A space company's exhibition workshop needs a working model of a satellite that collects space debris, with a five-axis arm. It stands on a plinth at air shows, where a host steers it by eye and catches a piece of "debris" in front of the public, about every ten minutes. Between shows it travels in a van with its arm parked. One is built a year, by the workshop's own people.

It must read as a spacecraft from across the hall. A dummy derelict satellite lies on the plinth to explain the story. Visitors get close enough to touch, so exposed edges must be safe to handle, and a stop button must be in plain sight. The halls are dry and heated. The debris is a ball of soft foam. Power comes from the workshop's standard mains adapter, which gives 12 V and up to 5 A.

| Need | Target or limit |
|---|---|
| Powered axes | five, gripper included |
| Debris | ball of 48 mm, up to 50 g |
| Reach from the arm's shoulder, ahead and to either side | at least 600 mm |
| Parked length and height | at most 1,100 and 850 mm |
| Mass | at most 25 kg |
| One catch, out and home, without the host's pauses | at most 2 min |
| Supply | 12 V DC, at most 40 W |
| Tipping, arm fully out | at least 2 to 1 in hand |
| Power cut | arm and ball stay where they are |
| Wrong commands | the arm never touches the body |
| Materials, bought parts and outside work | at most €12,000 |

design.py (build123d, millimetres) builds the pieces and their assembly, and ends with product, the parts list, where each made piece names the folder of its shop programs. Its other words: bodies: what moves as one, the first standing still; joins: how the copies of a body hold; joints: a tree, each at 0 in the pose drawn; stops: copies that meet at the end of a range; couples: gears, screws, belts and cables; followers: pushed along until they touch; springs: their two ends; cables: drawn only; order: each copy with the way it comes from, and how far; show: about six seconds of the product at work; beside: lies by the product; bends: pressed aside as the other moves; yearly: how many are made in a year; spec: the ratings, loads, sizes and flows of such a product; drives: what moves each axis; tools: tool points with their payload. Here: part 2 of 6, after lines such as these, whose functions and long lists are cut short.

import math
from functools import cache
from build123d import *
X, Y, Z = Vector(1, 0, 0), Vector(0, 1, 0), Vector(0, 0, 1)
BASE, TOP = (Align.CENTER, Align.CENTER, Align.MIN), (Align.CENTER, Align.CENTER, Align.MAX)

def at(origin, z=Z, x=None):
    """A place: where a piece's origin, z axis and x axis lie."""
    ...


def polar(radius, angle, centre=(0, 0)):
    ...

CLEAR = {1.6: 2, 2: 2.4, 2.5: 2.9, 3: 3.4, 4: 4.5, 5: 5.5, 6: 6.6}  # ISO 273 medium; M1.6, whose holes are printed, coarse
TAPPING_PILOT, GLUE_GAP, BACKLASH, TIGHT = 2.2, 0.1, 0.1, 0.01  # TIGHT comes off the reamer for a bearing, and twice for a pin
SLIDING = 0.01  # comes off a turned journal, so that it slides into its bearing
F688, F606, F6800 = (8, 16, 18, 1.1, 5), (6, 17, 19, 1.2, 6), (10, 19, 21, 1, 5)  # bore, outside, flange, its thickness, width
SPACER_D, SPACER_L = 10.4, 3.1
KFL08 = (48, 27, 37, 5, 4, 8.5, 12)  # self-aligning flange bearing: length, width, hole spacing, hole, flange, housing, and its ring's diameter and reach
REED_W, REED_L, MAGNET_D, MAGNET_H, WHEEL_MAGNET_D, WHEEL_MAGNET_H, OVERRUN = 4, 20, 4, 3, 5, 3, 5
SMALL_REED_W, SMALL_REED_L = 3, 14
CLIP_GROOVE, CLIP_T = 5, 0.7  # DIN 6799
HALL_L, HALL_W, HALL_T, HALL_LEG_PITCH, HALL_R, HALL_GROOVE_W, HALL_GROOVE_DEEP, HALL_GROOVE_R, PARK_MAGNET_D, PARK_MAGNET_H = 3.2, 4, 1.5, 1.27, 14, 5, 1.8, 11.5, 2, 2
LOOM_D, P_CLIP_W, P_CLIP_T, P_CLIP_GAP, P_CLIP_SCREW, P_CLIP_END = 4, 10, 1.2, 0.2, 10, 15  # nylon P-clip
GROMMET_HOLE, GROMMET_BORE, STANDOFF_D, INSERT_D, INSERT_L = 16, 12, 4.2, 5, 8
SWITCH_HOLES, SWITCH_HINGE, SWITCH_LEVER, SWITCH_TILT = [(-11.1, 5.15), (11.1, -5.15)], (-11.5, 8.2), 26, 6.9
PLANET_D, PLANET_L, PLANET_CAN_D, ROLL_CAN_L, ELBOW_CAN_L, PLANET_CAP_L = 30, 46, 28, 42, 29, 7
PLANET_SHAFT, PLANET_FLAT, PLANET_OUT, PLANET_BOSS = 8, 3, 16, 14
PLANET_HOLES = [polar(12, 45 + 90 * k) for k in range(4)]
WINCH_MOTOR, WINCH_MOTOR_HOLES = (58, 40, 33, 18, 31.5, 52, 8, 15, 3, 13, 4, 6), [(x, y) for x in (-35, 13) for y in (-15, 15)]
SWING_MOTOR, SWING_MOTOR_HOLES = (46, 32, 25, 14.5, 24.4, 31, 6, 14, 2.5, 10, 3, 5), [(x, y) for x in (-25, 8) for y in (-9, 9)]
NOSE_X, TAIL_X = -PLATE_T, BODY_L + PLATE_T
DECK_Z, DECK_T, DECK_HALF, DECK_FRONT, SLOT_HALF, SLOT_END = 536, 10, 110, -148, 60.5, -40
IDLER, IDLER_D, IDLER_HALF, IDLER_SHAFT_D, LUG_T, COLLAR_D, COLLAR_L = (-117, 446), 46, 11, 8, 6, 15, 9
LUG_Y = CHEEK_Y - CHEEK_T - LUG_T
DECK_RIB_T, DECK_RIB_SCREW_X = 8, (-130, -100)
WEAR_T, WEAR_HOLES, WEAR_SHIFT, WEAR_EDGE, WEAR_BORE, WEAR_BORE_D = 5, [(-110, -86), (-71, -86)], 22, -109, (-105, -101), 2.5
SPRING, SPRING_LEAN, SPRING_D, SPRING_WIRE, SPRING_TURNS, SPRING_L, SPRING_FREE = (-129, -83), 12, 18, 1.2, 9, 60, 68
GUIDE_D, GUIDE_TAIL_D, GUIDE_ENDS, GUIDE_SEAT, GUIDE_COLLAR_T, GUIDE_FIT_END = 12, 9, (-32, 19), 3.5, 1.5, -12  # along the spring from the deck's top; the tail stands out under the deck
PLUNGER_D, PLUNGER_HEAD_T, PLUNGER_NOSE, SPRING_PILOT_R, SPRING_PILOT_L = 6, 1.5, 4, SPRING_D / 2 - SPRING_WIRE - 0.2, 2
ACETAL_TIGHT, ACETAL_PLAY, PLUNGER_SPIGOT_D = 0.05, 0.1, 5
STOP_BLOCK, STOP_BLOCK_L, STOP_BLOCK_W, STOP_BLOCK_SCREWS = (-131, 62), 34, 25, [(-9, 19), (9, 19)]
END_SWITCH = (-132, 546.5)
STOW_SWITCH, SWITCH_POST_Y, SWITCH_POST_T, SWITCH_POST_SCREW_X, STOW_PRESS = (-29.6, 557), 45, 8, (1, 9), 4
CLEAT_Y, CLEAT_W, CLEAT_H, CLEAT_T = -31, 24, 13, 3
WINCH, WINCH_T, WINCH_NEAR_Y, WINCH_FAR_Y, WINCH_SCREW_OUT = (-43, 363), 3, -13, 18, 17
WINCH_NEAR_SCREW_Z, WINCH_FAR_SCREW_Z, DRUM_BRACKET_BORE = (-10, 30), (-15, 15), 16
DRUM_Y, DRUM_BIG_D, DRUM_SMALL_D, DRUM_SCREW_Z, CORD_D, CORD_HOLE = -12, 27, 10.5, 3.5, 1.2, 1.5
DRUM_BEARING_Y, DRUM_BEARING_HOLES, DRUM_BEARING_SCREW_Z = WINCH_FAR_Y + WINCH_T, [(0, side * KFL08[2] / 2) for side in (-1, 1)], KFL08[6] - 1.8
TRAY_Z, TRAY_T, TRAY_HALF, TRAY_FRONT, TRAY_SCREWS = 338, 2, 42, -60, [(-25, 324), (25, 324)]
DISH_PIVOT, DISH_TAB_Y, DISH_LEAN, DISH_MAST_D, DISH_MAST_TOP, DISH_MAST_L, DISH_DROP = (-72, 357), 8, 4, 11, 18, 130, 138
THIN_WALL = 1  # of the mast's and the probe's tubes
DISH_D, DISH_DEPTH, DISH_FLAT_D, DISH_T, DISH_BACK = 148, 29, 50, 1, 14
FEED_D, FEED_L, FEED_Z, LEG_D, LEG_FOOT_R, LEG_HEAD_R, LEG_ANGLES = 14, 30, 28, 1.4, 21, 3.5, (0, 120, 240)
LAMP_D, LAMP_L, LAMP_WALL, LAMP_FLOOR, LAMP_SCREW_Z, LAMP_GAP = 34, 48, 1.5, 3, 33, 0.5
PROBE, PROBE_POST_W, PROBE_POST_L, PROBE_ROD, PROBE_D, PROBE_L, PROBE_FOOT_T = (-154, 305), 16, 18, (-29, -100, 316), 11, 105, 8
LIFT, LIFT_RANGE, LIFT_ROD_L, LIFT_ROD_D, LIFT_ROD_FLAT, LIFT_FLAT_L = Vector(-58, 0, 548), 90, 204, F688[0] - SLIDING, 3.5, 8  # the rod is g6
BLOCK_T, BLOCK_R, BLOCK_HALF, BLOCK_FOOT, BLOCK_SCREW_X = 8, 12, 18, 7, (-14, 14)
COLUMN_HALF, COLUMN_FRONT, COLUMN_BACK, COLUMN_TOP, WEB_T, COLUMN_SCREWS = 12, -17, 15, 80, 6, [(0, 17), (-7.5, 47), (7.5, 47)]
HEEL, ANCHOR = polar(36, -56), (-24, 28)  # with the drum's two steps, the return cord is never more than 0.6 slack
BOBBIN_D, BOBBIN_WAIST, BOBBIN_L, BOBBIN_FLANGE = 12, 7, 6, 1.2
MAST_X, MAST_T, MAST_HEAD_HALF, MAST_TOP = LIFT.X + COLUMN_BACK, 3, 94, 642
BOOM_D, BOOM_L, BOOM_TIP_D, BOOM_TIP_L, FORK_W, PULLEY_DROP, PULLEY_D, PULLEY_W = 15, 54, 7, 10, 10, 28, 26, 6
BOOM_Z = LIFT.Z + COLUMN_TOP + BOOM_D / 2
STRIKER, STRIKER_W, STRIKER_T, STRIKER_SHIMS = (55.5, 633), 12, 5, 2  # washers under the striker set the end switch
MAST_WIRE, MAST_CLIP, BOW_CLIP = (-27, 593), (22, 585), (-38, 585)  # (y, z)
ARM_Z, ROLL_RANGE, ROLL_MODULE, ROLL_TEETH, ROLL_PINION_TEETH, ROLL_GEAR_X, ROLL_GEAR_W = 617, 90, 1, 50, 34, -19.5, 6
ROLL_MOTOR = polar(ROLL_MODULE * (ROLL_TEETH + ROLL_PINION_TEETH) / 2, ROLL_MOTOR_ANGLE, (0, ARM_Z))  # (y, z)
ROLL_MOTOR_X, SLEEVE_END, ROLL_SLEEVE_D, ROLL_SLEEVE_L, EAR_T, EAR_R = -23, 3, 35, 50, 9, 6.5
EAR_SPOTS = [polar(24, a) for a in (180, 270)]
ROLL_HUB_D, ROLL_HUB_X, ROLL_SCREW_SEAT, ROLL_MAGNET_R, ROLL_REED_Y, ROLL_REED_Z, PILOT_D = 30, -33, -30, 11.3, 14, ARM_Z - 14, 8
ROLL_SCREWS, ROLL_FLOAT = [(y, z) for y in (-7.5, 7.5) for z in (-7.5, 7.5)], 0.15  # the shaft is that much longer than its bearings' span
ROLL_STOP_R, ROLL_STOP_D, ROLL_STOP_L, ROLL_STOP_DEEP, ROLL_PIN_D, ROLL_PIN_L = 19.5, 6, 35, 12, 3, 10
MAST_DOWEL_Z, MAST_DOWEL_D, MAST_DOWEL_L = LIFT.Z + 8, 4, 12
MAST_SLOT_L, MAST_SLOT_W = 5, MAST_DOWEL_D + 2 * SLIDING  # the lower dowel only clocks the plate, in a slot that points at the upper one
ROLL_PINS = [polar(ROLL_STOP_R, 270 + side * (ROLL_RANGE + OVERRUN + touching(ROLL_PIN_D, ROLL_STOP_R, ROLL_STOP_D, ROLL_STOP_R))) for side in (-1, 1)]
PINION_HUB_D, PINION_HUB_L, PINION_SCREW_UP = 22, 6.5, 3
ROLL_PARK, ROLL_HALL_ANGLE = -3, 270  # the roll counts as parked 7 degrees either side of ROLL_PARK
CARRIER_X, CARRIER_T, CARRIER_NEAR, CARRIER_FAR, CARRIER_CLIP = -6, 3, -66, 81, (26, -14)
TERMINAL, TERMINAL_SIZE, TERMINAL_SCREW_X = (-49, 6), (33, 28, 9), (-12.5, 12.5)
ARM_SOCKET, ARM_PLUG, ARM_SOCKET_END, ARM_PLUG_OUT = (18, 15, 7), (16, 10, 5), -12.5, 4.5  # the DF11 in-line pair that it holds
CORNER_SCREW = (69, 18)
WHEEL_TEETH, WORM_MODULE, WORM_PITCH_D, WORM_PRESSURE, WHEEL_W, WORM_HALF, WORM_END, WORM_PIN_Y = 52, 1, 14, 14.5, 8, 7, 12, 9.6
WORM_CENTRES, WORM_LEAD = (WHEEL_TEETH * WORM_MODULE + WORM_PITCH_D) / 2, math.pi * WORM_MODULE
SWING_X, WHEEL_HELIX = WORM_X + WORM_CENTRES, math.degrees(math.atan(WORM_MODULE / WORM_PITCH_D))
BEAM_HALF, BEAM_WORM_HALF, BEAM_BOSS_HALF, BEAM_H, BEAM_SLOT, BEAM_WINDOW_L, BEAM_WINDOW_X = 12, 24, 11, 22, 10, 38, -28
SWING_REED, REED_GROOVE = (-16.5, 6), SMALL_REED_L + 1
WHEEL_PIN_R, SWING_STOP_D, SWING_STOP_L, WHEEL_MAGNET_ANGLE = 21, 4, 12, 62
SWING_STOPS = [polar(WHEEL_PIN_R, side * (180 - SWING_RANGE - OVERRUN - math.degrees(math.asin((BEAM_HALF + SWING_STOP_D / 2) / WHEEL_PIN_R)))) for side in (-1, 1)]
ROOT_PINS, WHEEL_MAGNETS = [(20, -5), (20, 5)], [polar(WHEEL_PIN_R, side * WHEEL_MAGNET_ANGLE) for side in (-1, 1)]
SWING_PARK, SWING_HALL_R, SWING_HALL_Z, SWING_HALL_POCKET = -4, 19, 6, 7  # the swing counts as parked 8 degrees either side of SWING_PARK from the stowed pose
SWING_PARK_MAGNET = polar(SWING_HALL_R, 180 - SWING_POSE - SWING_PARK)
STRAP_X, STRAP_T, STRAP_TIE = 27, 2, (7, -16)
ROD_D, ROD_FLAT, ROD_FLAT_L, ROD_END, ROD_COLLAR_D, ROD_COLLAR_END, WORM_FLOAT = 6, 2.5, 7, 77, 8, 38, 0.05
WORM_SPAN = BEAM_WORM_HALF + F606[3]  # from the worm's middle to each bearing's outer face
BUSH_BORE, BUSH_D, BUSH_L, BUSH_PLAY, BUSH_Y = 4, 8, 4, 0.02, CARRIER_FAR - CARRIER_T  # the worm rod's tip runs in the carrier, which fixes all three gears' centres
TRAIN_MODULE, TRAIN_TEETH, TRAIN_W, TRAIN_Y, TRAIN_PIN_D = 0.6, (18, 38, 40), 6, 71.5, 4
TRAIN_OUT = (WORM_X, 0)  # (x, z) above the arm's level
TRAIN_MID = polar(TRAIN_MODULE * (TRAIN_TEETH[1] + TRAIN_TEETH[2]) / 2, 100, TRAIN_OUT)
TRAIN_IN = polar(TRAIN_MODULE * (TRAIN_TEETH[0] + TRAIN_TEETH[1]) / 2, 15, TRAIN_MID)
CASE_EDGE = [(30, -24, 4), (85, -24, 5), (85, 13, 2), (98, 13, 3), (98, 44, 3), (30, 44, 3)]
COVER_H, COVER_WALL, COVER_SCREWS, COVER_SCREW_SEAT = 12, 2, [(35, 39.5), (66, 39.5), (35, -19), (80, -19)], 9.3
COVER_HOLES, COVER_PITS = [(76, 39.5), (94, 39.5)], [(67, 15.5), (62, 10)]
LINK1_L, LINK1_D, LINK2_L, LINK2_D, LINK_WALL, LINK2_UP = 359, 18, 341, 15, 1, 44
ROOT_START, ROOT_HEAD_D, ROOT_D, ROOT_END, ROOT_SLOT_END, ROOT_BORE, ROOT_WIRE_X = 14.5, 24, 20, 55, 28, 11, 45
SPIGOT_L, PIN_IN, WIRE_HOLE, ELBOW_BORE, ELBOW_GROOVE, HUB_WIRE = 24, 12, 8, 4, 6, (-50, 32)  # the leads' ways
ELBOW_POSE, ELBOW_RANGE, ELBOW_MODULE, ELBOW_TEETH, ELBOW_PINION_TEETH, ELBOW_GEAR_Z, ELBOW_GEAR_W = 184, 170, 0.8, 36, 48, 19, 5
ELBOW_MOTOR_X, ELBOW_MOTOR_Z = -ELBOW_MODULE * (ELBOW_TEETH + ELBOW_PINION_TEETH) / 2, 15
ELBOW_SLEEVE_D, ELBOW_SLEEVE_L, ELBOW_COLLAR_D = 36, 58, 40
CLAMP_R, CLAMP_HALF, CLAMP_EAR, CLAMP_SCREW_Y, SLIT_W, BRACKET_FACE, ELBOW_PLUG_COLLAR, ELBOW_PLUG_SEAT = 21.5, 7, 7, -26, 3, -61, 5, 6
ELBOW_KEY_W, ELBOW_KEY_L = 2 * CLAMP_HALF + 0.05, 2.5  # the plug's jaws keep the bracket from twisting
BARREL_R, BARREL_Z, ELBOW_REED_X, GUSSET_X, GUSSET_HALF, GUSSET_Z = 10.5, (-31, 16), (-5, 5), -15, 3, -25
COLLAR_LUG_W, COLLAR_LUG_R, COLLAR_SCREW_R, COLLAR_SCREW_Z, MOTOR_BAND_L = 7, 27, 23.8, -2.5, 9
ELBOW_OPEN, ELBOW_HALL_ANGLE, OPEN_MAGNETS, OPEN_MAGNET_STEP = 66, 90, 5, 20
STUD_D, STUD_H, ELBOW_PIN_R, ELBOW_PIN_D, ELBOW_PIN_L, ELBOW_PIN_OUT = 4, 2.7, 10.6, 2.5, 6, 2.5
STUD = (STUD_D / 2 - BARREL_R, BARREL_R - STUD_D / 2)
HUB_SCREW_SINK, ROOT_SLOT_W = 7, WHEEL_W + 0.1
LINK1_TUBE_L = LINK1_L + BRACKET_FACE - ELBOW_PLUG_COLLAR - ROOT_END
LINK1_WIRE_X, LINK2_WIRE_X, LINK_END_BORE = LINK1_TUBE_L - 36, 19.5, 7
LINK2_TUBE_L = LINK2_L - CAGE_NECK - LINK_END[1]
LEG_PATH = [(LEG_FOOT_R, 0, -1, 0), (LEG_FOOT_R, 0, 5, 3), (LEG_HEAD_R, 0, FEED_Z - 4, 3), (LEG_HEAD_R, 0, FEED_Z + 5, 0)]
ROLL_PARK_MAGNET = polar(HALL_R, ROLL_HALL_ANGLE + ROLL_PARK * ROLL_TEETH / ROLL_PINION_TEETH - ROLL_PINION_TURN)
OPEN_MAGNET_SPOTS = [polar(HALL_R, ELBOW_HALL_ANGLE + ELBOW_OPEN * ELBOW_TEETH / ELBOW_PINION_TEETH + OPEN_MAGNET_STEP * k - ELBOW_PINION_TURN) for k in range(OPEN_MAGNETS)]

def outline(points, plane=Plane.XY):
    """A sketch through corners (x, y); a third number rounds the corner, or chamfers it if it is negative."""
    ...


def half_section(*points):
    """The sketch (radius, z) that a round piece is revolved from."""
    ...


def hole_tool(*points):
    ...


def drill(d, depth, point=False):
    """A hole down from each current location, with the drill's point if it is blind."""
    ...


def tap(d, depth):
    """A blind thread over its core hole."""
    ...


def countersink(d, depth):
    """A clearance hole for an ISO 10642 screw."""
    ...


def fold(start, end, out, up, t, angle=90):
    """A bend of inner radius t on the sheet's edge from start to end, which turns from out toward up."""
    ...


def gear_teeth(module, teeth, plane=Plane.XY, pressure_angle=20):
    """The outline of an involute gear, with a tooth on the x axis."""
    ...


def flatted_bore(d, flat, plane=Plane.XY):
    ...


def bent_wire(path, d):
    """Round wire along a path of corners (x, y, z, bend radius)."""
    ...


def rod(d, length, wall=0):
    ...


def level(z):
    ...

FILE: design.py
def make_deck_rib():
    with BuildPart() as rib:
        extrude(outline([(-146, 0), (-22, 0), (-22, 7, 1), (-88, 7, 1), (-88, 15, 1), (-146, 17, 4)]), DECK_RIB_T)
        with Locations(*[at((x, 0, DECK_RIB_T / 2), -Y) for x in DECK_RIB_SCREW_X]):
            tap(3, 8)
    return rib.part


@cache
def make_wear_plate():
    with BuildPart() as plate:
        with BuildSketch():
            add(outline([(-127, WEAR_EDGE, 3), (-51, WEAR_EDGE, 2), (-51, -80, 4), (-61, -69, 4), (-104, -69, 12), (-127, -98, 3)]))
            with Locations(*WEAR_HOLES):
                Circle(CLEAR[5] / 2, mode=Mode.SUBTRACT)
        extrude(amount=WEAR_T)
        with Locations((*WEAR_BORE, WEAR_T)):
            drill(WEAR_BORE_D, WEAR_T)
        with Locations(at((WEAR_BORE[0], WEAR_EDGE, WEAR_T / 2), -Y)):
            drill(WEAR_BORE_D, 4, point=True)
    return plate.part


def make_cleat():
    with BuildPart() as cleat:
        Box(CLEAT_T, CLEAT_W, CLEAT_H, align=(Align.MAX, Align.CENTER, Align.MIN))
    return cleat.part


def make_spring_guide():
    # The mast meets the plunger 22 degrees off its axis and 50 above the guide. Guide and head are acetal and run dry, at a friction of 0.2; it would lock at 0.37.
    r, tail, bore, collar, (low, high) = (GUIDE_D + ACETAL_TIGHT) / 2, GUIDE_TAIL_D / 2, (PLUNGER_D + ACETAL_PLAY) / 2, SPRING_D / 2, GUIDE_ENDS
    pilot = [(SPRING_PILOT_R, GUIDE_SEAT), (SPRING_PILOT_R, GUIDE_SEAT + SPRING_PILOT_L), (5, GUIDE_SEAT + SPRING_PILOT_L)]
    with BuildPart() as guide:
        revolve(half_section((bore, low), (tail, low, -0.5), (tail, GUIDE_FIT_END - 2), (r, GUIDE_FIT_END), (r, GUIDE_SEAT - GUIDE_COLLAR_T), (collar, GUIDE_SEAT - GUIDE_COLLAR_T), (collar, GUIDE_SEAT), *pilot, (5, high, -0.5), (bore, high)), Axis.Z)
    return guide.part


def make_plunger():
    # The mast's head presses it down at the end of the lift, and the spring starts the arm on its way back.
    r, top, low, groove = PLUNGER_D / 2, GUIDE_SEAT + SPRING_L + 2.5, GUIDE_ENDS[0], CLIP_GROOVE / 2
    shoulder, spigot = GUIDE_SEAT + SPRING_L - SPRING_PILOT_L, (PLUNGER_SPIGOT_D + ACETAL_TIGHT) / 2
    with BuildPart() as plunger:
        tail = [(r, low - 3, -0.4), (r, low - CLIP_T - 0.05), (groove, low - CLIP_T - 0.05), (groove, low), (r, low)]
        revolve(half_section((0, low - 3), *tail, (r, shoulder), (spigot, shoulder), (spigot, top, -0.4), (0, top)), Axis.Z)
    return plunger.part


def make_plunger_head():
    pilot, top = SPRING_PILOT_R, PLUNGER_HEAD_T
    with BuildPart() as head:
        revolve(half_section((0, -SPRING_PILOT_L), (pilot, -SPRING_PILOT_L, -0.3), (pilot, 0), (SPRING_D / 2, 0), (SPRING_D / 2, top), (4.5, top), (4.5, top + PLUNGER_NOSE, 2.5), (0, top + PLUNGER_NOSE)), Axis.Z)
        with Locations(at((0, 0, -SPRING_PILOT_L), -Z)):
            drill(PLUNGER_SPIGOT_D, SPRING_PILOT_L + 3, point=True)
    return head.part


def make_spring():
    # It gives 4 N at rest and 25 N under the raised mast. There is no room for more coils, so it is shot-peened to bear that stroke for good
    return rod(SPRING_D, SPRING_L, SPRING_WIRE)


def make_stop_block():
    with BuildPart() as block:
        Box(STOP_BLOCK_L, STOP_BLOCK_W, STOP_BLOCK_W, align=(Align.CENTER, Align.MIN, Align.MIN))
        with Locations(*[at((END_SWITCH[0] - STOP_BLOCK[0] - x, 0, END_SWITCH[1] - DECK_Z + z), -Y) for x, z in SWITCH_HOLES]):
            tap(3, 8)
        with Locations(*[at((x, y, 0), -Z) for x, y in STOP_BLOCK_SCREWS]):
            tap(3, 8)
    return block.part


def make_switch_post():
    with BuildPart() as post:
        extrude(outline([(-9, 0), (13, 0), (13, 37, 3), (-2, 37, 3), (-9, 16, 3)]), SWITCH_POST_T)
        with Locations(*[(-y, STOW_SWITCH[1] - DECK_Z + x, SWITCH_POST_T) for x, y in SWITCH_HOLES]):
            drill(3, SWITCH_POST_T)
        with Locations(*[at((x, 0, SWITCH_POST_T / 2), -Y) for x in SWITCH_POST_SCREW_X]):
            tap(3, 8)
    return post.part


def make_idler():
    r, hub, bore = IDLER_D / 2, 10.5, (F688[1] - TIGHT) / 2
    side = [(bore, IDLER_HALF, -0.3), (hub, IDLER_HALF), (hub + 2, 4.5), (r, 3, -0.3), (r, 1), (r - 2.5, 1)]
    with BuildPart() as idler:
        revolve(half_section(*side, *[(x, -z, *c) for x, z, *c in reversed(side)]), Axis.Z)
    return idler.part


def make_idler_shaft():
    with BuildPart() as shaft:
        Cylinder(IDLER_SHAFT_D / 2, 2 * LUG_Y)
        chamfer(shaft.edges().filter_by(GeomType.CIRCLE), 0.4)
        with Locations((0, 0, LUG_Y), at((0, 0, -LUG_Y), -Z)):
            tap(5, 11)
    return shaft.part


@cache
def make_collar():
    bore = IDLER_SHAFT_D / 2 + 0.01
    with BuildPart() as collar:
        revolve(half_section((bore, 0), (SPACER_D / 2, 0), (SPACER_D / 2, 1), (COLLAR_D / 2, 1, -0.4), (COLLAR_D / 2, COLLAR_L, -0.4), (bore, COLLAR_L)), Axis.Z)
        with Locations(at((COLLAR_D / 2, 0, (COLLAR_L + 1) / 2), X)):
            drill(3, COLLAR_D / 2)
    return collar.part


# ---- Winch


def winch_bracket(front, low, high, screws):
    """Drawn about the drum's axis; its foot stands on the nose plate."""
    foot, t = NOSE_X - WINCH[0], WINCH_T
    with BuildPart() as bracket:
        extrude(outline([(front, low, 4), (foot - 2 * t, low), (foot - 2 * t, high), (front, high, 4)]), t)
        fold((foot - 2 * t, low, 0), (foot - 2 * t, high, 0), X, Z, t)
        extrude(outline([(low, 2 * t), (high, 2 * t), (high, 24, 3), (low, 24, 3)], Plane.YZ.offset(foot - t)), t)
        with Locations(*[at((foot, z, WINCH_SCREW_OUT), X) for z in screws]):
            drill(CLEAR[4], t)
    return bracket.part


def make_motor_bracket():
    with BuildPart() as bracket:
        add(winch_bracket(-21, -19, 41, WINCH_NEAR_SCREW_Z))
        Hole(WINCH_MOTOR[9] / 2 + 0.5)
        with Locations(*[(y, -x) for x, y in WINCH_MOTOR_HOLES]):
            Hole(CLEAR[4] / 2)
    return bracket.part


def make_drum_bracket():
    """The flange bearing finds its place on the drum's journal before its screws are tightened."""
    with BuildPart() as bracket:
        add(winch_bracket(-16, -KFL08[0] / 2, KFL08[0] / 2, WINCH_FAR_SCREW_Z))
        Hole(DRUM_BRACKET_BORE / 2)
        with Locations(*DRUM_BEARING_HOLES):
            Hole(2)
    return bracket.part


def make_winch_drum():
    """The large step winds the hoisting cord in while the small one pays the return cord out."""
    big, small, journal, end = DRUM_BIG_D / 2, DRUM_SMALL_D / 2, (F688[0] - SLIDING) / 2, DRUM_BEARING_Y + KFL08[6] - DRUM_Y
    with BuildPart() as drum:
        steps = [(10, 0, -0.5), (10, 7), (17, 7), (17, 8.5), (big, 8.5), (big, 15.5), (17, 15.5), (17, 17), (small, 17), (small, 24), (9.5, 24), (9.5, 25.5)]
        revolve(half_section((0, 0), *steps, (journal, 25.5), (journal, end, -0.4), (0, end)), Axis.Z)
        with Locations(Rot(180, 0, 0)):
            drill(WINCH_MOTOR[6], 13, point=True)
        with Locations(at((10, 0, DRUM_SCREW_Z), X)):
            drill(4, 10)
        with Locations(at((0, 15.2, 7), -Z), (0, -7.6, 25.5)):
            drill(CORD_HOLE, 1.5)  # after three dead turns each cord is knotted outside its end flange, where 4 mm are free
    return drum.part


# ---- Dish, lamps, probe


def make_tray():
    """Drawn about the point of the nose plate's face that lies under its middle; z = 0 is its top."""
    t, front, tab, pivot = TRAY_T, TRAY_FRONT - NOSE_X, DISH_TAB_Y + 2 * TRAY_T, DISH_PIVOT[0] - NOSE_X
    with BuildPart() as tray:
        floor = [(-2 * t, -TRAY_HALF), (-2 * t, TRAY_HALF), (front, TRAY_HALF, 4), (pivot - 8, 28, 4), (pivot - 8, tab), (pivot + 8, tab), (pivot + 8, tab + 3, 1), (front, tab + 3, 1), (front, -TRAY_HALF, 4)]
        extrude(outline(floor), -t)
        fold((-2 * t, -TRAY_HALF, 0), (-2 * t, TRAY_HALF, 0), X, -Z, t)
        extrude(outline([(-TRAY_HALF, -2 * t), (TRAY_HALF, -2 * t), (TRAY_HALF, -21, 3), (-TRAY_HALF, -21, 3)], Plane.YZ.offset(-t)), t)
        fold((pivot - 8, tab, -t), (pivot + 8, tab, -t), -Y, Z, t)
        rise = DISH_PIVOT[1] - TRAY_Z
        extrude(outline([(pivot - 8, t), (pivot + 8, t), (pivot + 8, rise + 7, 4), (pivot - 8, rise + 7, 4)], Plane.XZ.offset(-DISH_TAB_Y - t)), t)
        with Locations(at((pivot, DISH_TAB_Y, rise), -Y), *[at((0, y, z - TRAY_Z), X) for y, z in TRAY_SCREWS]):
            drill(CLEAR[4], t)
    return tray.part


def make_dish_knuckle():
    with BuildPart() as knuckle:
        revolve(half_section((0, -10), (6, -10), (7.5, -14), (7.5, -40, -0.6), (0, -40)), Axis.Z)
        extrude(outline([(-7, -18), (7, -18), (7, 7, 6.5), (-7, 7, 6.5)], Plane.XZ.offset(-DISH_TAB_Y)), DISH_TAB_Y + 3)
        with Locations(at((0, DISH_TAB_Y, 0), Y)):
            drill(CLEAR[4], 2 * DISH_TAB_Y)
        with Locations((0, 0, -DISH_MAST_TOP)):
            drill(DISH_MAST_D + 2 * GLUE_GAP, 30)
    return knuckle.part


def make_dish_mast():
    return rod(DISH_MAST_D, DISH_MAST_L - DISH_MAST_TOP, THIN_WALL)


def make_dish_socket():
    with BuildPart() as socket:
        revolve(half_section((0, -28), (7.5, -28, -1), (8.5, 22, -0.6), (0, 22)), Axis.Z)
        boss = Rot(0, -DISH_LEAN, 0) * at((-DISH_BACK, 0, 0), -X)
        with Locations(boss):
            Cylinder(7, DISH_BACK, align=TOP)
            drill(INSERT_D, INSERT_L + 1.5)
        with Locations((0, 0, 22)):
            drill(DISH_MAST_D + 2 * GLUE_GAP, 22 - (DISH_DROP - DISH_MAST_L))
    return socket.part


def make_dish():
    rim, flat = (DISH_D / 2, DISH_DEPTH), (DISH_FLAT_D / 2, 0)
    with BuildPart() as dish:
        with BuildSketch(Plane.XZ):
            with BuildLine():
                back = TangentArc(flat, rim, tangent=(1, 0))
                front = TangentArc((flat[0], DISH_T), back @ 1 + Z.cross(back % 1) * DISH_T, tangent=(1, 0))
                Line(rim, front @ 1)
                Polyline(flat, (CLEAR[4] / 2, 0), (CLEAR[4] / 2, DISH_T), (flat[0], DISH_T))
            make_face()
        revolve(axis=Axis.Z)
        with Locations(*[(*polar(LEG_FOOT_R, a), DISH_T) for a in LEG_ANGLES]):
            drill(LEG_D + GLUE_GAP, DISH_T)
    return dish.part


@cache
def make_feed_leg():
    return bent_wire(LEG_PATH, LEG_D)


def make_feed():
    with BuildPart() as feed:
        Cylinder(FEED_D / 2, FEED_L, align=BASE)
        chamfer(feed.edges().filter_by(GeomType.CIRCLE), 0.6)
        with Locations(*[at((*polar(LEG_HEAD_R, a), 0), -Z) for a in LEG_ANGLES]):
            drill(LEG_D + GLUE_GAP, 5, point=True)
    return feed.part


@cache
def make_lamp_cup():
    r = LAMP_D / 2
    with BuildPart() as cup:
        revolve(half_section((2.5, 0), (r, 0, -1.5), (r, LAMP_L), (r - LAMP_WALL, LAMP_L), (r - LAMP_WALL, 14), (12, LAMP_FLOOR), (2.5, LAMP_FLOOR)), Axis.Z)
        with Locations(at((r, 0, LAMP_SCREW_Z), X), at((-r, 0, LAMP_SCREW_Z), -X)):
            drill(CLEAR[3], 3)  # for the screw, and across from it for the key
    return cup.part


def make_probe_post():
    with BuildPart() as post:
        Box(PROBE_POST_W, PROBE_POST_W, PROBE_POST_L, align=BASE)
        Hole(CLEAR[3] / 2)
    return post.part


def make_probe_hinge():
    """Drawn about its screw, on the post's end, with the model's axes."""
    x, y, z = PROBE_ROD[0] - NOSE_X + PROBE_POST_L, PROBE_ROD[1] - PROBE[0], PROBE_ROD[2] - PROBE[1]
    with BuildPart() as hinge:
        extrude(outline([(-6, -9, 2), (6, -9, 2), (6, -2), (16, -2), (16, 16, 2), (-6, 16, 2)], Plane.YZ), -PROBE_FOOT_T)
        for along, (deep, wide, high) in ((16, (9, 16, 16)), (29, (12, 12, 20)), (40, (14, 12, 14))):
            with Locations((-deep / 2, along, high / 2 - 9)):
                Box(deep, wide, high)
        with Locations(at((x, y - 12, z), Y)):
            Cylinder(7.5, 20, align=BASE)
        with Locations(at((x, y + 8, z), Y)):
            drill(PROBE_D + 2 * GLUE_GAP, 8)
        with Locations(at((0, 0, 0), X)):
            drill(CLEAR[3], PROBE_FOOT_T)
    return hinge.part


def make_probe_rod():
    return rod(PROBE_D, PROBE_L, THIN_WALL)


# ---- Lift


@cache
def make_bearing_block():
    low = DECK_Z - LIFT.Z
    with BuildPart() as block:
        with BuildSketch():
            Circle(BLOCK_R)
            add(outline([(-BLOCK_HALF, low), (BLOCK_HALF, low), (BLOCK_HALF, low + BLOCK_FOOT, 1), (-BLOCK_HALF, low + BLOCK_FOOT, 1)]))
            Circle((F688[1] - TIGHT) / 2, mode=Mode.SUBTRACT)
        extrude(amount=BLOCK_T)
        with Locations(*[at((x, low, BLOCK_T / 2), -Y) for x in BLOCK_SCREW_X]):
            drill(3, BLOCK_FOOT)
    return block.part


@cache
def make_spacer():
    return rod(SPACER_D, SPACER_L, (SPACER_D - F688[0] - 0.1) / 2)


def make_lift_rod():
    with BuildPart() as shaft:
        Cylinder(LIFT_ROD_D / 2, LIFT_ROD_L)
        chamfer(shaft.edges().filter_by(GeomType.CIRCLE), 1)
        with Locations((0, 0, LIFT_ROD_L / 2), at((0, 0, -LIFT_ROD_L / 2), -Z)):
            Cone(0, 1.25, 1.25, align=TOP, mode=Mode.SUBTRACT)  # centres
        with Locations((LIFT_ROD_FLAT + LIFT_ROD_D / 2, 0, 0)):
            Box(LIFT_ROD_D, LIFT_ROD_D, LIFT_FLAT_L, mode=Mode.SUBTRACT)  # for the set screw
    return shaft.part


@cache
def make_cord_bobbin():
    """The return cord's eye swivels on one. The hoisting cord is knotted through the other, which is turned with a pin until both cords are taut, and clamped."""
    bore, waist, r = 2.1, BOBBIN_WAIST / 2, BOBBIN_D / 2
    side = lambda face, inner: [(bore, face), (r, face, -0.3), (r, inner), (waist, inner)]
    with BuildPart() as bobbin:
        revolve(half_section(*side(0, BOBBIN_FLANGE), *reversed(side(BOBBIN_L, BOBBIN_L - BOBBIN_FLANGE))), Axis.Z)
        with Locations(*[(*polar(waist + 1, a), BOBBIN_L) for a in (20, 200)]):
            drill(CORD_HOLE, BOBBIN_FLANGE)
    return bobbin.part


def make_column():
    """Drawn about the lift axis, with x and y as the model's x and z. The web carries both cords' bobbins on its inner face."""
    front, back, top, far = COLUMN_FRONT, COLUMN_BACK, COLUMN_TOP, level(-COLUMN_HALF)
    with BuildPart() as column:
        extrude(outline([(back, top), (front, top), (front, -11, 5), (back, -11, 5)], far), 2 * COLUMN_HALF)
        gusset = [(front, 36, 5), (-27, 36, 3), (-44, -11, 3)]
        heel = [(6, -11, 5), (HEEL[0] - 1, HEEL[1] - 7, 3), (HEEL[0] + 7, HEEL[1] + 1, 3), (back, -6, 5)]
        extrude(outline([(back, top), (front, top), *gusset, *heel], far), WEB_T)
        Hole(F688[0] / 2)
        with Locations(*[(*spot, WEB_T - COLUMN_HALF) for spot in (HEEL, ANCHOR)]):
            drill(4, WEB_T)
        with Locations(at((back, ARM_Z - LIFT.Z, 0), X)):
            drill(F6800[1] - TIGHT, back - front)
        with Locations(*[at((back, z, -y), X) for y, z in COLUMN_SCREWS]):
            tap(4, 11)
        for d, z, deep in ((ROLL_STOP_D, ARM_Z - ROLL_STOP_R, ROLL_STOP_DEEP), (MAST_DOWEL_D, MAST_DOWEL_Z, MAST_DOWEL_L - MAST_T)):
            with Locations(at((back, z - LIFT.Z, 0), X)):
                drill(d - 2 * TIGHT, deep + 1, point=True)
        with Locations(at((0, -11, 0), -Y)):
            drill(4, 11)
    return column.part


MAST_SPOTS = [(y, LIFT.Z + z) for y, z in COLUMN_SCREWS] + [(ROLL_MOTOR[0] + y, ROLL_MOTOR[1] + z) for y, z in EAR_SPOTS]


def make_mast_plate():
    """Drawn with x and y as the model's y and z."""
    half = [(56, LIFT.Z - 3, 2), (68, 608, 2), (MAST_HEAD_HALF, 610, 2), (MAST_HEAD_HALF, MAST_TOP, 2)]
    with BuildPart() as plate:
        with BuildSketch():
            add(outline(half + [(-y, z, r) for y, z, r in reversed(half)]))
            with Locations((0, MAST_DOWEL_Z)):
                SlotOverall(MAST_SLOT_L, MAST_SLOT_W, rotation=90, mode=Mode.SUBTRACT)
            fits = ((ROLL_SLEEVE_D, [ROLL_MOTOR]), (ROLL_STOP_D, [(0, ARM_Z - ROLL_STOP_R)]))
            for d, spots in (*fits, (F6800[2] + 1, [(0, ARM_Z)]), (CLEAR[6], [(0, BOOM_Z)]), (CLEAR[4], MAST_SPOTS), (CLEAR[3], [STRIKER]), (6, [MAST_WIRE]), (3, [(MAST_CLIP[0], MAST_CLIP[1] + P_CLIP_SCREW), (BOW_CLIP[0], BOW_CLIP[1] - P_CLIP_SCREW)])):
                with Locations(*spots):
                    Circle(d / 2, mode=Mode.SUBTRACT)
        extrude(amount=MAST_T)
    return plate.part


def make_striker():
    with BuildPart() as striker:
        with BuildSketch():
            RectangleRounded(STRIKER_W, STRIKER_W, 1.5)
        extrude(amount=STRIKER_T)
        Hole(1.5)
    return striker.part


def make_boom():
    r, tip = BOOM_D / 2, BOOM_TIP_D / 2
    with BuildPart() as boom:
        revolve(half_section((0, 0), (r, 0), (r, BOOM_L - 5, -1), (r - 1.5, BOOM_L - 5), (r - 1.5, BOOM_L, -0.5), (tip, BOOM_L), (tip, BOOM_L + BOOM_TIP_L - 0.2, -0.4), (0, BOOM_L + BOOM_TIP_L - 0.2)), Axis.Z)
        with Locations(Rot(180, 0, 0)):
            tap(6, 15)
        with Locations((0, 0, BOOM_L + BOOM_TIP_L - 0.2)):
            tap(4, 10)
    return boom.part


def make_pulley_fork():
    """Drawn about the pulley's axis, with the model's axes."""
    half, gap, reach = 6.5, PULLEY_W / 2 + 0.3, PULLEY_D / 2 + 5
    with BuildPart() as fork:
        with BuildSketch(Plane.YZ):
            add(outline([(-half, -5), (half, -5), (half, PULLEY_DROP + half, 6), (-half, PULLEY_DROP + half, 6)]))
            SlotOverall(2 * reach, 2 * gap, rotation=90, mode=Mode.SUBTRACT)
        extrude(amount=FORK_W / 2, both=True)
        with Locations(at((FORK_W / 2, 0, PULLEY_DROP), X)):
            drill(BOOM_TIP_D + 0.2, FORK_W)
        with Locations(at((0, half, 0), Y)):
            drill(TRAIN_PIN_D - 2 * TIGHT, 2 * half)
    return fork.part


def make_boom_pulley():
    r, half = PULLEY_D / 2, PULLEY_W / 2
    side = [(TRAIN_PIN_D / 2 + 0.025, half), (r, half, -0.3), (r, 1), (r - 2, 1)]
    with BuildPart() as pulley:
        revolve(half_section(*side, *[(x, -z, *c) for x, z, *c in reversed(side)]), Axis.Z)
    return pulley.part


# ---- Roll


def motor_sleeve(length, *skin):
    """A cup whose floor takes the planetary motor's face at z = 0."""
    with BuildPart() as sleeve:
        bore, boss = PLANET_D / 2 + 0.1, PLANET_BOSS / 2 + 0.025
        revolve(half_section((boss, 0), (boss, SLEEVE_END), *skin, (bore, -length, -0.4), (bore, 0)), Axis.Z)
        with Locations(*[(*spot, SLEEVE_END) for spot in PLANET_HOLES]):
            countersink(3, SLEEVE_END)
    return sleeve.part


def hall_groove(angle):
    """In a sleeve's floor, out through its rim."""
    with BuildSketch(level(SLEEVE_END)) as groove:
        SlotCenterPoint(polar(2 * HALL_GROOVE_R, angle), polar(HALL_GROOVE_R, angle), HALL_GROOVE_W)
    return groove.sketch


def make_roll_sleeve():
    r, face = ROLL_SLEEVE_D / 2 - 0.02, MAST_X - ROLL_MOTOR_X
    with BuildPart() as sleeve:
        add(motor_sleeve(ROLL_SLEEVE_L, (r, SLEEVE_END, -0.6), (r, -ROLL_SLEEVE_L, -0.8)))
        with BuildSketch(level(face)) as ears:
            Circle(r + 1.5)
            for spot in EAR_SPOTS:
                SlotCenterPoint((spot[0] * 0.75, spot[1] * 0.75), spot, 2 * EAR_R)
            fillet(ears.vertices().filter_by(lambda v: abs(math.hypot(v.X, v.Y) - r - 1.5) < 0.01 and min(v.X, v.Y) < -EAR_R - 1), 3.5)
            Circle(r, mode=Mode.SUBTRACT)
            with Locations(*EAR_SPOTS):
                Circle(2, mode=Mode.SUBTRACT)
        extrude(amount=-EAR_T)
        extrude(hall_groove(ROLL_HALL_ANGLE), -HALL_GROOVE_DEEP, mode=Mode.SUBTRACT)
    return sleeve.part


def pinion(module, teeth, width, magnets, magnet_d, magnet_h, *crown):
    """crown: the hub's outline above its set screw, from the outside in."""
    with BuildPart() as gear:
        extrude(gear_teeth(module, teeth), width)
        hub = PINION_HUB_D / 2
        revolve(half_section((0, width), (hub, width), *crown), Axis.Z)
        Hole(PLANET_SHAFT / 2)
        with Locations(at((hub, 0, width + PINION_SCREW_UP), X)):
            drill(4, hub)
        with Locations(*[at((*spot, 0), -Z) for spot in magnets]):
            drill(magnet_d + GLUE_GAP, magnet_h)
    return gear.part


def make_roll_pinion():
    top = ROLL_GEAR_W + PINION_HUB_L
    return pinion(ROLL_MODULE, ROLL_PINION_TEETH, ROLL_GEAR_W, [ROLL_PARK_MAGNET], PARK_MAGNET_D, PARK_MAGNET_H, (PINION_HUB_D / 2, top, -0.5), (0, top))


def make_roll_gear():
    """Gear and shaft in one; z is the model's x. The washer seats on the shaft's end, so that its screw puts no load on the balls."""
    hub, shaft, end, shoulder = ROLL_HUB_D / 2, (F6800[0] - SLIDING) / 2, LIFT.X + COLUMN_FRONT - F6800[3] - ROLL_FLOAT, MAST_X + F6800[3]
    with BuildPart() as gear:
        front = [(0, end), (shaft, end, -0.5), (shaft, shoulder), (6.3, shoulder), (6.3, ROLL_HUB_X), (hub, ROLL_HUB_X, -0.5)]
        revolve(half_section(*front, (hub, CARRIER_X), (PILOT_D / 2 - 0.02, CARRIER_X), (PILOT_D / 2 - 0.02, CARRIER_X + 8, -0.5), (0, CARRIER_X + 8)), Axis.Z)
        extrude(gear_teeth(ROLL_MODULE, ROLL_TEETH, level(ROLL_GEAR_X)), ROLL_GEAR_W)
        with Locations(*[at((*spot, ROLL_HUB_X), -Z) for spot in ROLL_SCREWS]):
            drill(CLEAR[3], CARRIER_X - ROLL_HUB_X)
            drill(6, ROLL_SCREW_SEAT - ROLL_HUB_X)
        with Locations(at((0, ROLL_MAGNET_R, ROLL_HUB_X), -Z)):
            drill(MAGNET_D + GLUE_GAP, MAGNET_H)
        with Locations(*[(*spot, ROLL_GEAR_X + ROLL_GEAR_W) for spot in ROLL_PINS]):
            drill(ROLL_PIN_D - 2 * TIGHT, ROLL_GEAR_W)
        with Locations(at((0, 0, end), -Z)):
            tap(4, 11)
    return gear.part

def make_carrier():
    """Drawn about the roll axis, with the model's axes."""
    t, edge, side = CARRIER_T, CARRIER_FAR - 2 * CARRIER_T, Plane.XZ.offset(-CARRIER_FAR)
    start, low, high = CARRIER_X + 2 * t, -16, 25
    with BuildPart() as carrier:
        extrude(outline([(CARRIER_NEAR, low, 4), (edge, low), (edge, high), (CARRIER_NEAR, high + 5, 4)], Plane.YZ.offset(CARRIER_X)), t)
        fold((CARRIER_X, edge, low), (CARRIER_X, edge, high), Y, X, t)
        extrude(outline([(start, low), (CASE_EDGE[0][0], low, 2), *CASE_EDGE, (CASE_EDGE[0][0], high + 2, 2), (start, high)], side), t)
        for d, spots in ((PILOT_D, [(0, 0)]), (CLEAR[3], ROLL_SCREWS), (3, [*[(TERMINAL[0] + x, TERMINAL[1]) for x in TERMINAL_SCREW_X], CORNER_SCREW, (CARRIER_CLIP[0], CARRIER_CLIP[1] + P_CLIP_SCREW)])):
            with Locations(*[at((CARRIER_X, *spot), -X) for spot in spots]):
                drill(d, t)
        for d, spots in ((SWING_MOTOR[9] + 0.2, [TRAIN_IN]), (TRAIN_PIN_D - 2 * TIGHT, [TRAIN_MID]), (BUSH_D - TIGHT, [TRAIN_OUT]), (2.5, COVER_SCREWS)):
            with Locations(*[at((x, CARRIER_FAR, z), Y) for x, z in spots]):
                drill(d, t)
        with Locations(*[at((TRAIN_IN[0] + x, CARRIER_FAR - t, TRAIN_IN[1] + z), -Y) for x, z in SWING_MOTOR_HOLES]):
            countersink(3, t)
    return carrier.part


def make_terminal_block():
    """It clamps the arm's in-line socket to the carrier, between two pairs of lips. y points up."""
    (width, height, thick), (socket_w, socket_l, socket_t) = TERMINAL_SIZE, ARM_SOCKET
    with BuildPart() as block:
        Box(width, height, thick, align=BASE)
        fillet(block.edges().filter_by(Axis.X).group_by(Axis.Z)[-1], 1.5)
        Box(ARM_PLUG[0] + 0.6, height, socket_t, align=BASE, mode=Mode.SUBTRACT)
        with Locations((0, ARM_SOCKET_END + socket_l / 2, 0)):
            Box(socket_w + 0.4, socket_l + 0.4, socket_t, align=BASE, mode=Mode.SUBTRACT)
        with Locations(*[(x, 0, thick) for x in TERMINAL_SCREW_X]):
            drill(CLEAR[3], thick)
            drill(6, thick - socket_t)
    return block.part


# ---- Swing


def make_gear_cover():
    """Drawn with x and y as the model's x and z. Three of the five lobes lie over the gears' shafts."""
    lobes = [((66, 0), 18.5, 4), ((49, 25), 13, 3), ((44, 8), 12, 2.5), ((TRAIN_IN[0] + 4.5, TRAIN_IN[1] - 1), 9.5, 3.5), (TRAIN_MID, 4.5, 5)]
    gears, above = CARRIER_FAR - CARRIER_T - TRAIN_Y + 0.4, COVER_H - COVER_WALL
    with BuildPart() as cover:
        extrude(outline(CASE_EDGE), COVER_H)
        for centre, radius, rise in lobes:
            add(hole_tool((0, 0), (radius, 0), (radius, rise + 1, min(rise, 3) - 0.6), (0, rise + 1)).moved(Pos(*centre, COVER_H - 1)))
        add(hole_tool((0, 0), (10, 0), (10, 8, 1.5), (5.5, 8), (5.5, 12, 1), (0, 12)).moved(Pos(*TRAIN_OUT, COVER_H - 1)))
        with BuildSketch():
            for centre, teeth in zip((TRAIN_IN, TRAIN_MID, TRAIN_OUT), TRAIN_TEETH):
                with Locations(centre):
                    Circle(TRAIN_MODULE * (teeth + 2) / 2 + 0.7)
            add(outline([(33, -13, 3), (60, -13), (60, 31), (33, 31, 3)]))
        extrude(amount=above, mode=Mode.SUBTRACT)
        with Locations(*[(*centre, gears) for centre in (TRAIN_IN, TRAIN_MID, TRAIN_OUT)]):
            Cylinder(5, above - gears, align=BASE)  # these keep the gears on their shafts
        for centre, d, depth in ((TRAIN_IN, ROD_D + 1, COVER_H), (TRAIN_MID, TRAIN_PIN_D + 0.2, COVER_H), (TRAIN_OUT, ROD_D + 1, 2 * COVER_H)):
            with Locations((*centre, depth)):
                drill(d, depth)
        with Locations(*[(*spot, COVER_SCREW_SEAT) for spot in COVER_SCREWS]):
            drill(CLEAR[2.5], COVER_SCREW_SEAT)
            Cylinder(2.6, COVER_H, align=BASE, mode=Mode.SUBTRACT)
        with Locations(*[(*spot, COVER_H) for spot in COVER_HOLES]):
            drill(3.5, COVER_H)
        with Locations(*[(*spot, COVER_H + lobes[0][2]) for spot in COVER_PITS]):
            drill(3, 1.5)
        with Locations(Pos(*TRAIN_MID, COVER_H + lobes[-1][2]) * Rot(0, 0, 30)):
            Box(9, 1, 2, mode=Mode.SUBTRACT)  # a painted-over screw head
    return cover.part


def train_gear(teeth, flat):
    with BuildPart() as gear:
        extrude(gear_teeth(TRAIN_MODULE, teeth), TRAIN_W)
        if flat:
            extrude(flatted_bore(ROD_D + 0.04, ROD_FLAT + 0.02), TRAIN_W, mode=Mode.SUBTRACT)
        else:
            Hole(TRAIN_PIN_D / 2 + 0.025)
    return gear.part


def make_train_pinion():
    return train_gear(TRAIN_TEETH[0], True)


def make_train_idler():
    return train_gear(TRAIN_TEETH[1], False)


def make_train_wheel():
    return train_gear(TRAIN_TEETH[2], True)


def worm_rod_blank(grinding=0):
    r, collar, tip, start, end = ROD_D / 2 + grinding, ROD_COLLAR_D / 2, (BUSH_BORE - BUSH_PLAY) / 2, -WORM_SPAN - WORM_FLOAT, BUSH_Y + BUSH_L
    thrust = [(r, WORM_SPAN), (collar, WORM_SPAN), (collar, ROD_COLLAR_END, -0.4), (r, ROD_COLLAR_END)]
    with BuildPart() as blank:
        revolve(half_section((0, start), (r, start, -0.3 - grinding), *thrust, (r, ROD_END, -0.4 - grinding), (tip, ROD_END), (tip, end, -0.4), (0, end)), Axis.Z)
    return blank.part


def make_worm_rod():
    """Its collar takes the worm's thrust one way, and a screwed-on washer the other. The washer seats on the rod's end, and puts no load on the balls."""
    r, start = ROD_D / 2, -WORM_SPAN - WORM_FLOAT
    with BuildPart() as shaft:
        add(worm_rod_blank())
        with Locations((ROD_FLAT + r, 0, ROD_END)):
            Box(ROD_D, ROD_D, ROD_FLAT_L, align=TOP, mode=Mode.SUBTRACT)
        with Locations(at((r, 0, WORM_PIN_Y), X)):
            drill(2, ROD_D)
        with Locations(at((0, 0, start), -Z)):
            tap(3, 9)
    return shaft.part


WORM_TIP, WORM_ROOT, WORM_COLLAR = WORM_PITCH_D / 2 + WORM_MODULE, WORM_PITCH_D / 2 - 1.2 * WORM_MODULE, 5.2
WORM_GAP = WORM_LEAD / 2 - 2.4 * WORM_MODULE * math.tan(math.radians(WORM_PRESSURE))  # the groove's width at its root


def worm_blank():
    with BuildPart() as blank:
        revolve(half_section((ROD_D / 2, -WORM_HALF), (WORM_TIP, -WORM_HALF, -2.4), (WORM_TIP, WORM_HALF, -2.4), (WORM_COLLAR, WORM_HALF), (WORM_COLLAR, WORM_END), (ROD_D / 2, WORM_END)), Axis.Z)
    return blank.part


def make_worm():
    """One start, right hand; its steep flanks keep two or three of the wheel's teeth in mesh."""
    over = WORM_TIP + 0.5
    mouth = WORM_GAP / 2 + (over - WORM_ROOT) * math.tan(math.radians(WORM_PRESSURE))
    with BuildPart() as groove:
        sweep(half_section((WORM_ROOT, -WORM_GAP / 2), (over, -mouth), (over, mouth), (WORM_ROOT, WORM_GAP / 2)), Edge.make_helix(WORM_LEAD, WORM_LEAD, WORM_PITCH_D / 2), is_frenet=True)
    with BuildPart() as worm:
        add(worm_blank())
        for turn in range(-3, 3):
            add(groove.part.moved(Pos(0, 0, turn * WORM_LEAD)), mode=Mode.SUBTRACT)
        with Locations(at((WORM_COLLAR, 0, WORM_PIN_Y), X)):
            drill(2, 2 * WORM_COLLAR)
    return worm.part


def make_worm_wheel():
    # Worm, wheel and the three gears are packed with lithium EP grease, NLGI 2: at a friction of 0.10 to 0.17 the motor then gives the link 5 to 3.5 N m.
    # The teeth bear 100 N under the outstretched arm, and 150 to 210 N at the current limit: under 400 MPa on two teeth, and a quarter of a worm bearing's static rating.
    # They are hobbed straight through, and in place of a throat they are lapped in on the worm until its mark is 3.5 wide
    twist = math.degrees(WHEEL_W * math.tan(math.radians(WHEEL_HELIX)) / (WORM_MODULE * WHEEL_TEETH / 2))
    with BuildPart() as wheel:
        teeth = gear_teeth(WORM_MODULE, WHEEL_TEETH, Plane(Pos(0, 0, -WHEEL_W / 2) * Rot(0, 0, -twist / 2)), WORM_PRESSURE)
        add(Solid.extrude_linear_with_rotation(teeth.face(), (0, 0, 0), (0, 0, WHEEL_W), twist))
        for d, spots in ((F688[0], [(0, 0)]), (3, ROOT_PINS), (SWING_STOP_D - 2 * TIGHT, SWING_STOPS)):
            with Locations(*[(*spot, WHEEL_W / 2) for spot in spots]):
                drill(d, WHEEL_W)
        with Locations(*[at((*spot, -WHEEL_W / 2), -Z) for spot in WHEEL_MAGNETS]):
            drill(WHEEL_MAGNET_D + GLUE_GAP, WHEEL_MAGNET_H)
        with Locations((*SWING_PARK_MAGNET, WHEEL_W / 2)):
            drill(PARK_MAGNET_D + GLUE_GAP, PARK_MAGNET_H)
    return wheel.part


def make_beam():
    """Drawn about the swing axis. Its fork holds the wheel, which reaches the worm through a window between the worm's two closed bearing seats."""
    end, worm, throat = CARRIER_X + CARRIER_T - SWING_X, -WORM_CENTRES, BEAM_BOSS_HALF - WORM_CENTRES
    half = [(end, BEAM_HALF), (worm - 16, BEAM_HALF, 4.5), (worm - BEAM_BOSS_HALF, BEAM_WORM_HALF, 1.5), (throat, BEAM_WORM_HALF, 1), (throat, BEAM_HALF, 4.5), (0, BEAM_HALF)]
    with BuildPart() as beam:
        with BuildSketch():
            add(outline(half + [(x, -y, *r) for x, y, *r in reversed(half)]))
            Circle(BEAM_HALF)
            Circle((F688[1] - TIGHT) / 2, mode=Mode.SUBTRACT)
        extrude(amount=BEAM_H / 2, both=True)
        with Locations(at((worm, BEAM_WORM_HALF, 0), Y)):
            drill(F606[1] - TIGHT, 2 * BEAM_WORM_HALF)
        Box(-2 * throat, 2 * BEAM_WORM_HALF, BEAM_SLOT, mode=Mode.SUBTRACT)
        with BuildSketch(Plane.YZ):
            SlotOverall(BEAM_WINDOW_L, BEAM_SLOT)
        extrude(amount=BEAM_WINDOW_X, mode=Mode.SUBTRACT)
        with Locations((SWING_REED[0], 0, -BEAM_H / 2)):
            Box(REED_GROOVE, 2 * BEAM_WORM_HALF, SMALL_REED_W, align=BASE, mode=Mode.SUBTRACT)  # the reeds are slid along it to set them
        with Locations((-SWING_HALL_R, 0, BEAM_H / 2)):
            drill(SWING_HALL_POCKET, BEAM_H / 2 - SWING_HALL_Z)
        with Locations(at((end, 0, 0), -X)):
            drill(PILOT_D, 8, point=True)
        with Locations(*[at((end, *spot), -X) for spot in ROLL_SCREWS]):
            tap(3, 10)
        with Locations((STRAP_X - SWING_X, 0, BEAM_H / 2)):
            tap(4, 8)
    return beam.part


def make_strap():
    """The arm's leads are tied to it."""
    with BuildPart() as strap:
        with BuildSketch():
            add(outline([(-17, -20, 2), (15, -20, 2), (15, 10, 2), (-17, 10, 2)]))
            Circle(CLEAR[4] / 2, mode=Mode.SUBTRACT)
            with Locations(STRAP_TIE):
                SlotOverall(6, 2.5, mode=Mode.SUBTRACT)
        extrude(amount=STRAP_T)
    return strap.part


SWING_HALF = BEAM_H / 2 + F688[3]


def make_swing_pin():
    shaft = (F688[0] - SLIDING) / 2
    with BuildPart() as pin:
        revolve(half_section((0, -SWING_HALF - 2), (SPACER_D / 2, -SWING_HALF - 2, -0.4), (SPACER_D / 2, -SWING_HALF), (shaft, -SWING_HALF), (shaft, SWING_HALF - 0.2, -0.4), (0, SWING_HALF - 0.2)), Axis.Z)
        with Locations((0, 0, SWING_HALF - 0.2)):
            tap(4, 10)
    return pin.part


# ---- Links and elbow; z runs along the link and x is the model's z


def spigot_r(tube_d):
    return tube_d / 2 - LINK_WALL - GLUE_GAP / 2


def cross_hole(d, z, width):
    with Locations(at((width / 2, 0, z), X)):
        drill(d, width)


def make_link_root():
    head, neck, spigot, end = ROOT_HEAD_D / 2, ROOT_D / 2, spigot_r(LINK1_D), ROOT_END + SPIGOT_L
    with BuildPart() as root:
        revolve(half_section((0, ROOT_START), (head, ROOT_START, -0.4), (head, 31), (neck, 39), (neck, ROOT_END, -0.5), (spigot, ROOT_END), (spigot, end, -0.6), (0, end)), Axis.Z)
        with Locations((0, 0, end)):
            drill(ROOT_BORE, end - ROOT_WIRE_X + 6, point=True)
        with Locations((0, 0, ROOT_SLOT_END)):
            Box(ROOT_SLOT_W, ROOT_HEAD_D, ROOT_SLOT_END, align=TOP, mode=Mode.SUBTRACT)
        with Locations(*[at((head, y, z), X) for z, y in ROOT_PINS]):
            drill(3, ROOT_HEAD_D)
        with Locations(at((-neck, 0, ROOT_WIRE_X), -X)):
            drill(WIRE_HOLE, neck)
        cross_hole(3, ROOT_END + PIN_IN, LINK1_D)
    return root.part


def link_tube(d, length, pin):
    with BuildPart() as tube:
        add(rod(d, length, LINK_WALL))
        for z in (PIN_IN, length - PIN_IN):
            cross_hole(pin, z, d)
    return tube.part


def make_link1_tube():
    with BuildPart() as tube:
        add(link_tube(LINK1_D, LINK1_TUBE_L, 3))
        with Locations(at((0, -LINK1_D / 2, LINK1_WIRE_X), -Y)):
            drill(WIRE_HOLE, LINK1_D / 2)
    return tube.part


def make_link2_tube():
    return link_tube(LINK2_D, LINK2_TUBE_L, 2)


def make_elbow_plug():
    spigot, end = spigot_r(LINK1_D), ELBOW_PLUG_COLLAR + SPIGOT_L
    with BuildPart() as plug:
        revolve(half_section((CLEAR[5] / 2, -ELBOW_KEY_L), (ROOT_D / 2, -ELBOW_KEY_L, -0.5), (ROOT_D / 2, ELBOW_PLUG_COLLAR, -0.5), (spigot, ELBOW_PLUG_COLLAR), (spigot, end, -0.6), (5, end), (5, ELBOW_PLUG_SEAT), (CLEAR[5] / 2, ELBOW_PLUG_SEAT)), Axis.Z)
        Box(ELBOW_KEY_W, ROOT_D, ELBOW_KEY_L, align=TOP, mode=Mode.SUBTRACT)
        cross_hole(3, ELBOW_PLUG_COLLAR + PIN_IN, LINK1_D)
    return plug.part


def clamp_outline():
    with BuildSketch() as clamp:
        with Locations((ELBOW_MOTOR_X, 0)):
            Circle(CLAMP_R)
        add(outline([(BRACKET_FACE, -8, 1), (ELBOW_MOTOR_X, -8), (ELBOW_MOTOR_X, 8), (BRACKET_FACE, 8, 1)]))
        add(outline([(ELBOW_MOTOR_X - CLAMP_EAR, 0), (ELBOW_MOTOR_X - CLAMP_EAR, CLAMP_SCREW_Y - 4, 1), (ELBOW_MOTOR_X + CLAMP_EAR, CLAMP_SCREW_Y - 4, 1), (ELBOW_MOTOR_X + CLAMP_EAR, 0)]))
        add(outline([(ELBOW_MOTOR_X, -BARREL_R), (0, -BARREL_R), (0, BARREL_R), (ELBOW_MOTOR_X, BARREL_R)]))
        fillet(clamp.vertices().filter_by(lambda v: abs(math.hypot(v.X - ELBOW_MOTOR_X, v.Y) - CLAMP_R) < 0.01), 3.2)
        add(barrel_outline())
    return clamp.sketch


def barrel_outline(plane=Plane.XY):
    with BuildSketch(plane) as barrel:
        Circle(BARREL_R)
        add(outline([(-BARREL_R, 0), (BARREL_R, 0), (BARREL_R, BARREL_R, STUD_D / 2), (-BARREL_R, BARREL_R, STUD_D / 2)]))  # the flat for the reed switches
    return barrel.sketch


def gusset_outline(plane=Plane.XY):
    with BuildSketch(plane) as gusset:
        add(barrel_outline())
        add(outline([(GUSSET_X, -GUSSET_HALF, 1), (0, -GUSSET_HALF), (0, GUSSET_HALF), (GUSSET_X, GUSSET_HALF, 1)]))
        fillet(gusset.vertices().filter_by(lambda v: abs(abs(v.Y) - GUSSET_HALF) < 0.01 and GUSSET_X + 2 < v.X < 0), 3.2)
    return gusset.sketch


def make_elbow_bracket():
    """Drawn about the elbow axis: a slit clamp for the motor's sleeve, and the barrel of the pivot."""
    with BuildPart() as bracket:
        extrude(clamp_outline(), CLAMP_HALF, both=True)
        extrude(barrel_outline(level(BARREL_Z[0])), BARREL_Z[1] - BARREL_Z[0])
        extrude(gusset_outline(level(GUSSET_Z)), -GUSSET_Z - CLAMP_HALF)
        with Locations((*STUD, BARREL_Z[1])):
            Cylinder(STUD_D / 2, STUD_H, align=BASE)
        Hole((F688[1] - TIGHT) / 2)
        with Locations((ELBOW_MOTOR_X, 0, 0)):
            Hole(ELBOW_SLEEVE_D / 2)
            Box(SLIT_W, 2 * CLAMP_R, 2 * CLAMP_HALF, align=(Align.CENTER, Align.MAX, Align.CENTER), mode=Mode.SUBTRACT)
        with Locations(at((BRACKET_FACE, 0, 0), -X)):
            drill(5, ELBOW_MOTOR_X - BRACKET_FACE - 10)
        with Locations(at((ELBOW_MOTOR_X - CLAMP_EAR, CLAMP_SCREW_Y, 0), -X)):
            drill(CLEAR[3], CLAMP_EAR)
            drill(3, 2 * CLAMP_EAR)
    return bracket.part


COLLAR_SCREW_AT = at((-COLLAR_LUG_W / 2, -COLLAR_SCREW_R, COLLAR_SCREW_Z), -X)


def make_elbow_sleeve():
    collar, r, seat = ELBOW_COLLAR_D / 2, ELBOW_SLEEVE_D / 2 - 0.02, CLAMP_HALF - ELBOW_MOTOR_Z
    with BuildPart() as sleeve:
        add(motor_sleeve(ELBOW_SLEEVE_L, (collar, SLEEVE_END), (collar, seat), (r, seat), (r, -23), (r - 1, -23), (r - 1, -26), (r, -26), (r, 6 - ELBOW_SLEEVE_L), (r - 2, -ELBOW_SLEEVE_L)))
        with BuildSketch(level(seat)) as lug:
            Circle(collar)
            add(outline([(-COLLAR_LUG_W / 2, 0), (-COLLAR_LUG_W / 2, -COLLAR_LUG_R, 1), (COLLAR_LUG_W / 2, -COLLAR_LUG_R, 1), (COLLAR_LUG_W / 2, 0)]))
            fillet(lug.vertices().filter_by(lambda v: abs(abs(v.X) - COLLAR_LUG_W / 2) < 0.01 and abs(math.hypot(v.X, v.Y) - collar) < 0.01), 1.6)
            Circle(r, mode=Mode.SUBTRACT)
        extrude(amount=SLEEVE_END - seat)
        with Locations(COLLAR_SCREW_AT):
            drill(3, COLLAR_LUG_W)  # the collar is one with the sleeve, and its lug has no slit
        extrude(hall_groove(ELBOW_HALL_ANGLE), -HALL_GROOVE_DEEP, mode=Mode.SUBTRACT)
    return sleeve.part


def make_elbow_pinion():
    hub, top, flange, boss = PINION_HUB_D / 2, ELBOW_GEAR_W + PINION_HUB_L, PINION_HUB_D / 2 + 1, 6.5
    crown = [(hub, top - 1.2), (flange, top - 1.2), (flange, top), (boss, top), (boss, top + 4.5, -0.5), (0, top + 4.5)]
    return pinion(ELBOW_MODULE, ELBOW_PINION_TEETH, ELBOW_GEAR_W, OPEN_MAGNET_SPOTS, MAGNET_D, MAGNET_H, *crown)


ELBOW_END, ELBOW_HUB_Z = BARREL_Z[0] - F688[3], ELBOW_GEAR_Z + ELBOW_GEAR_W
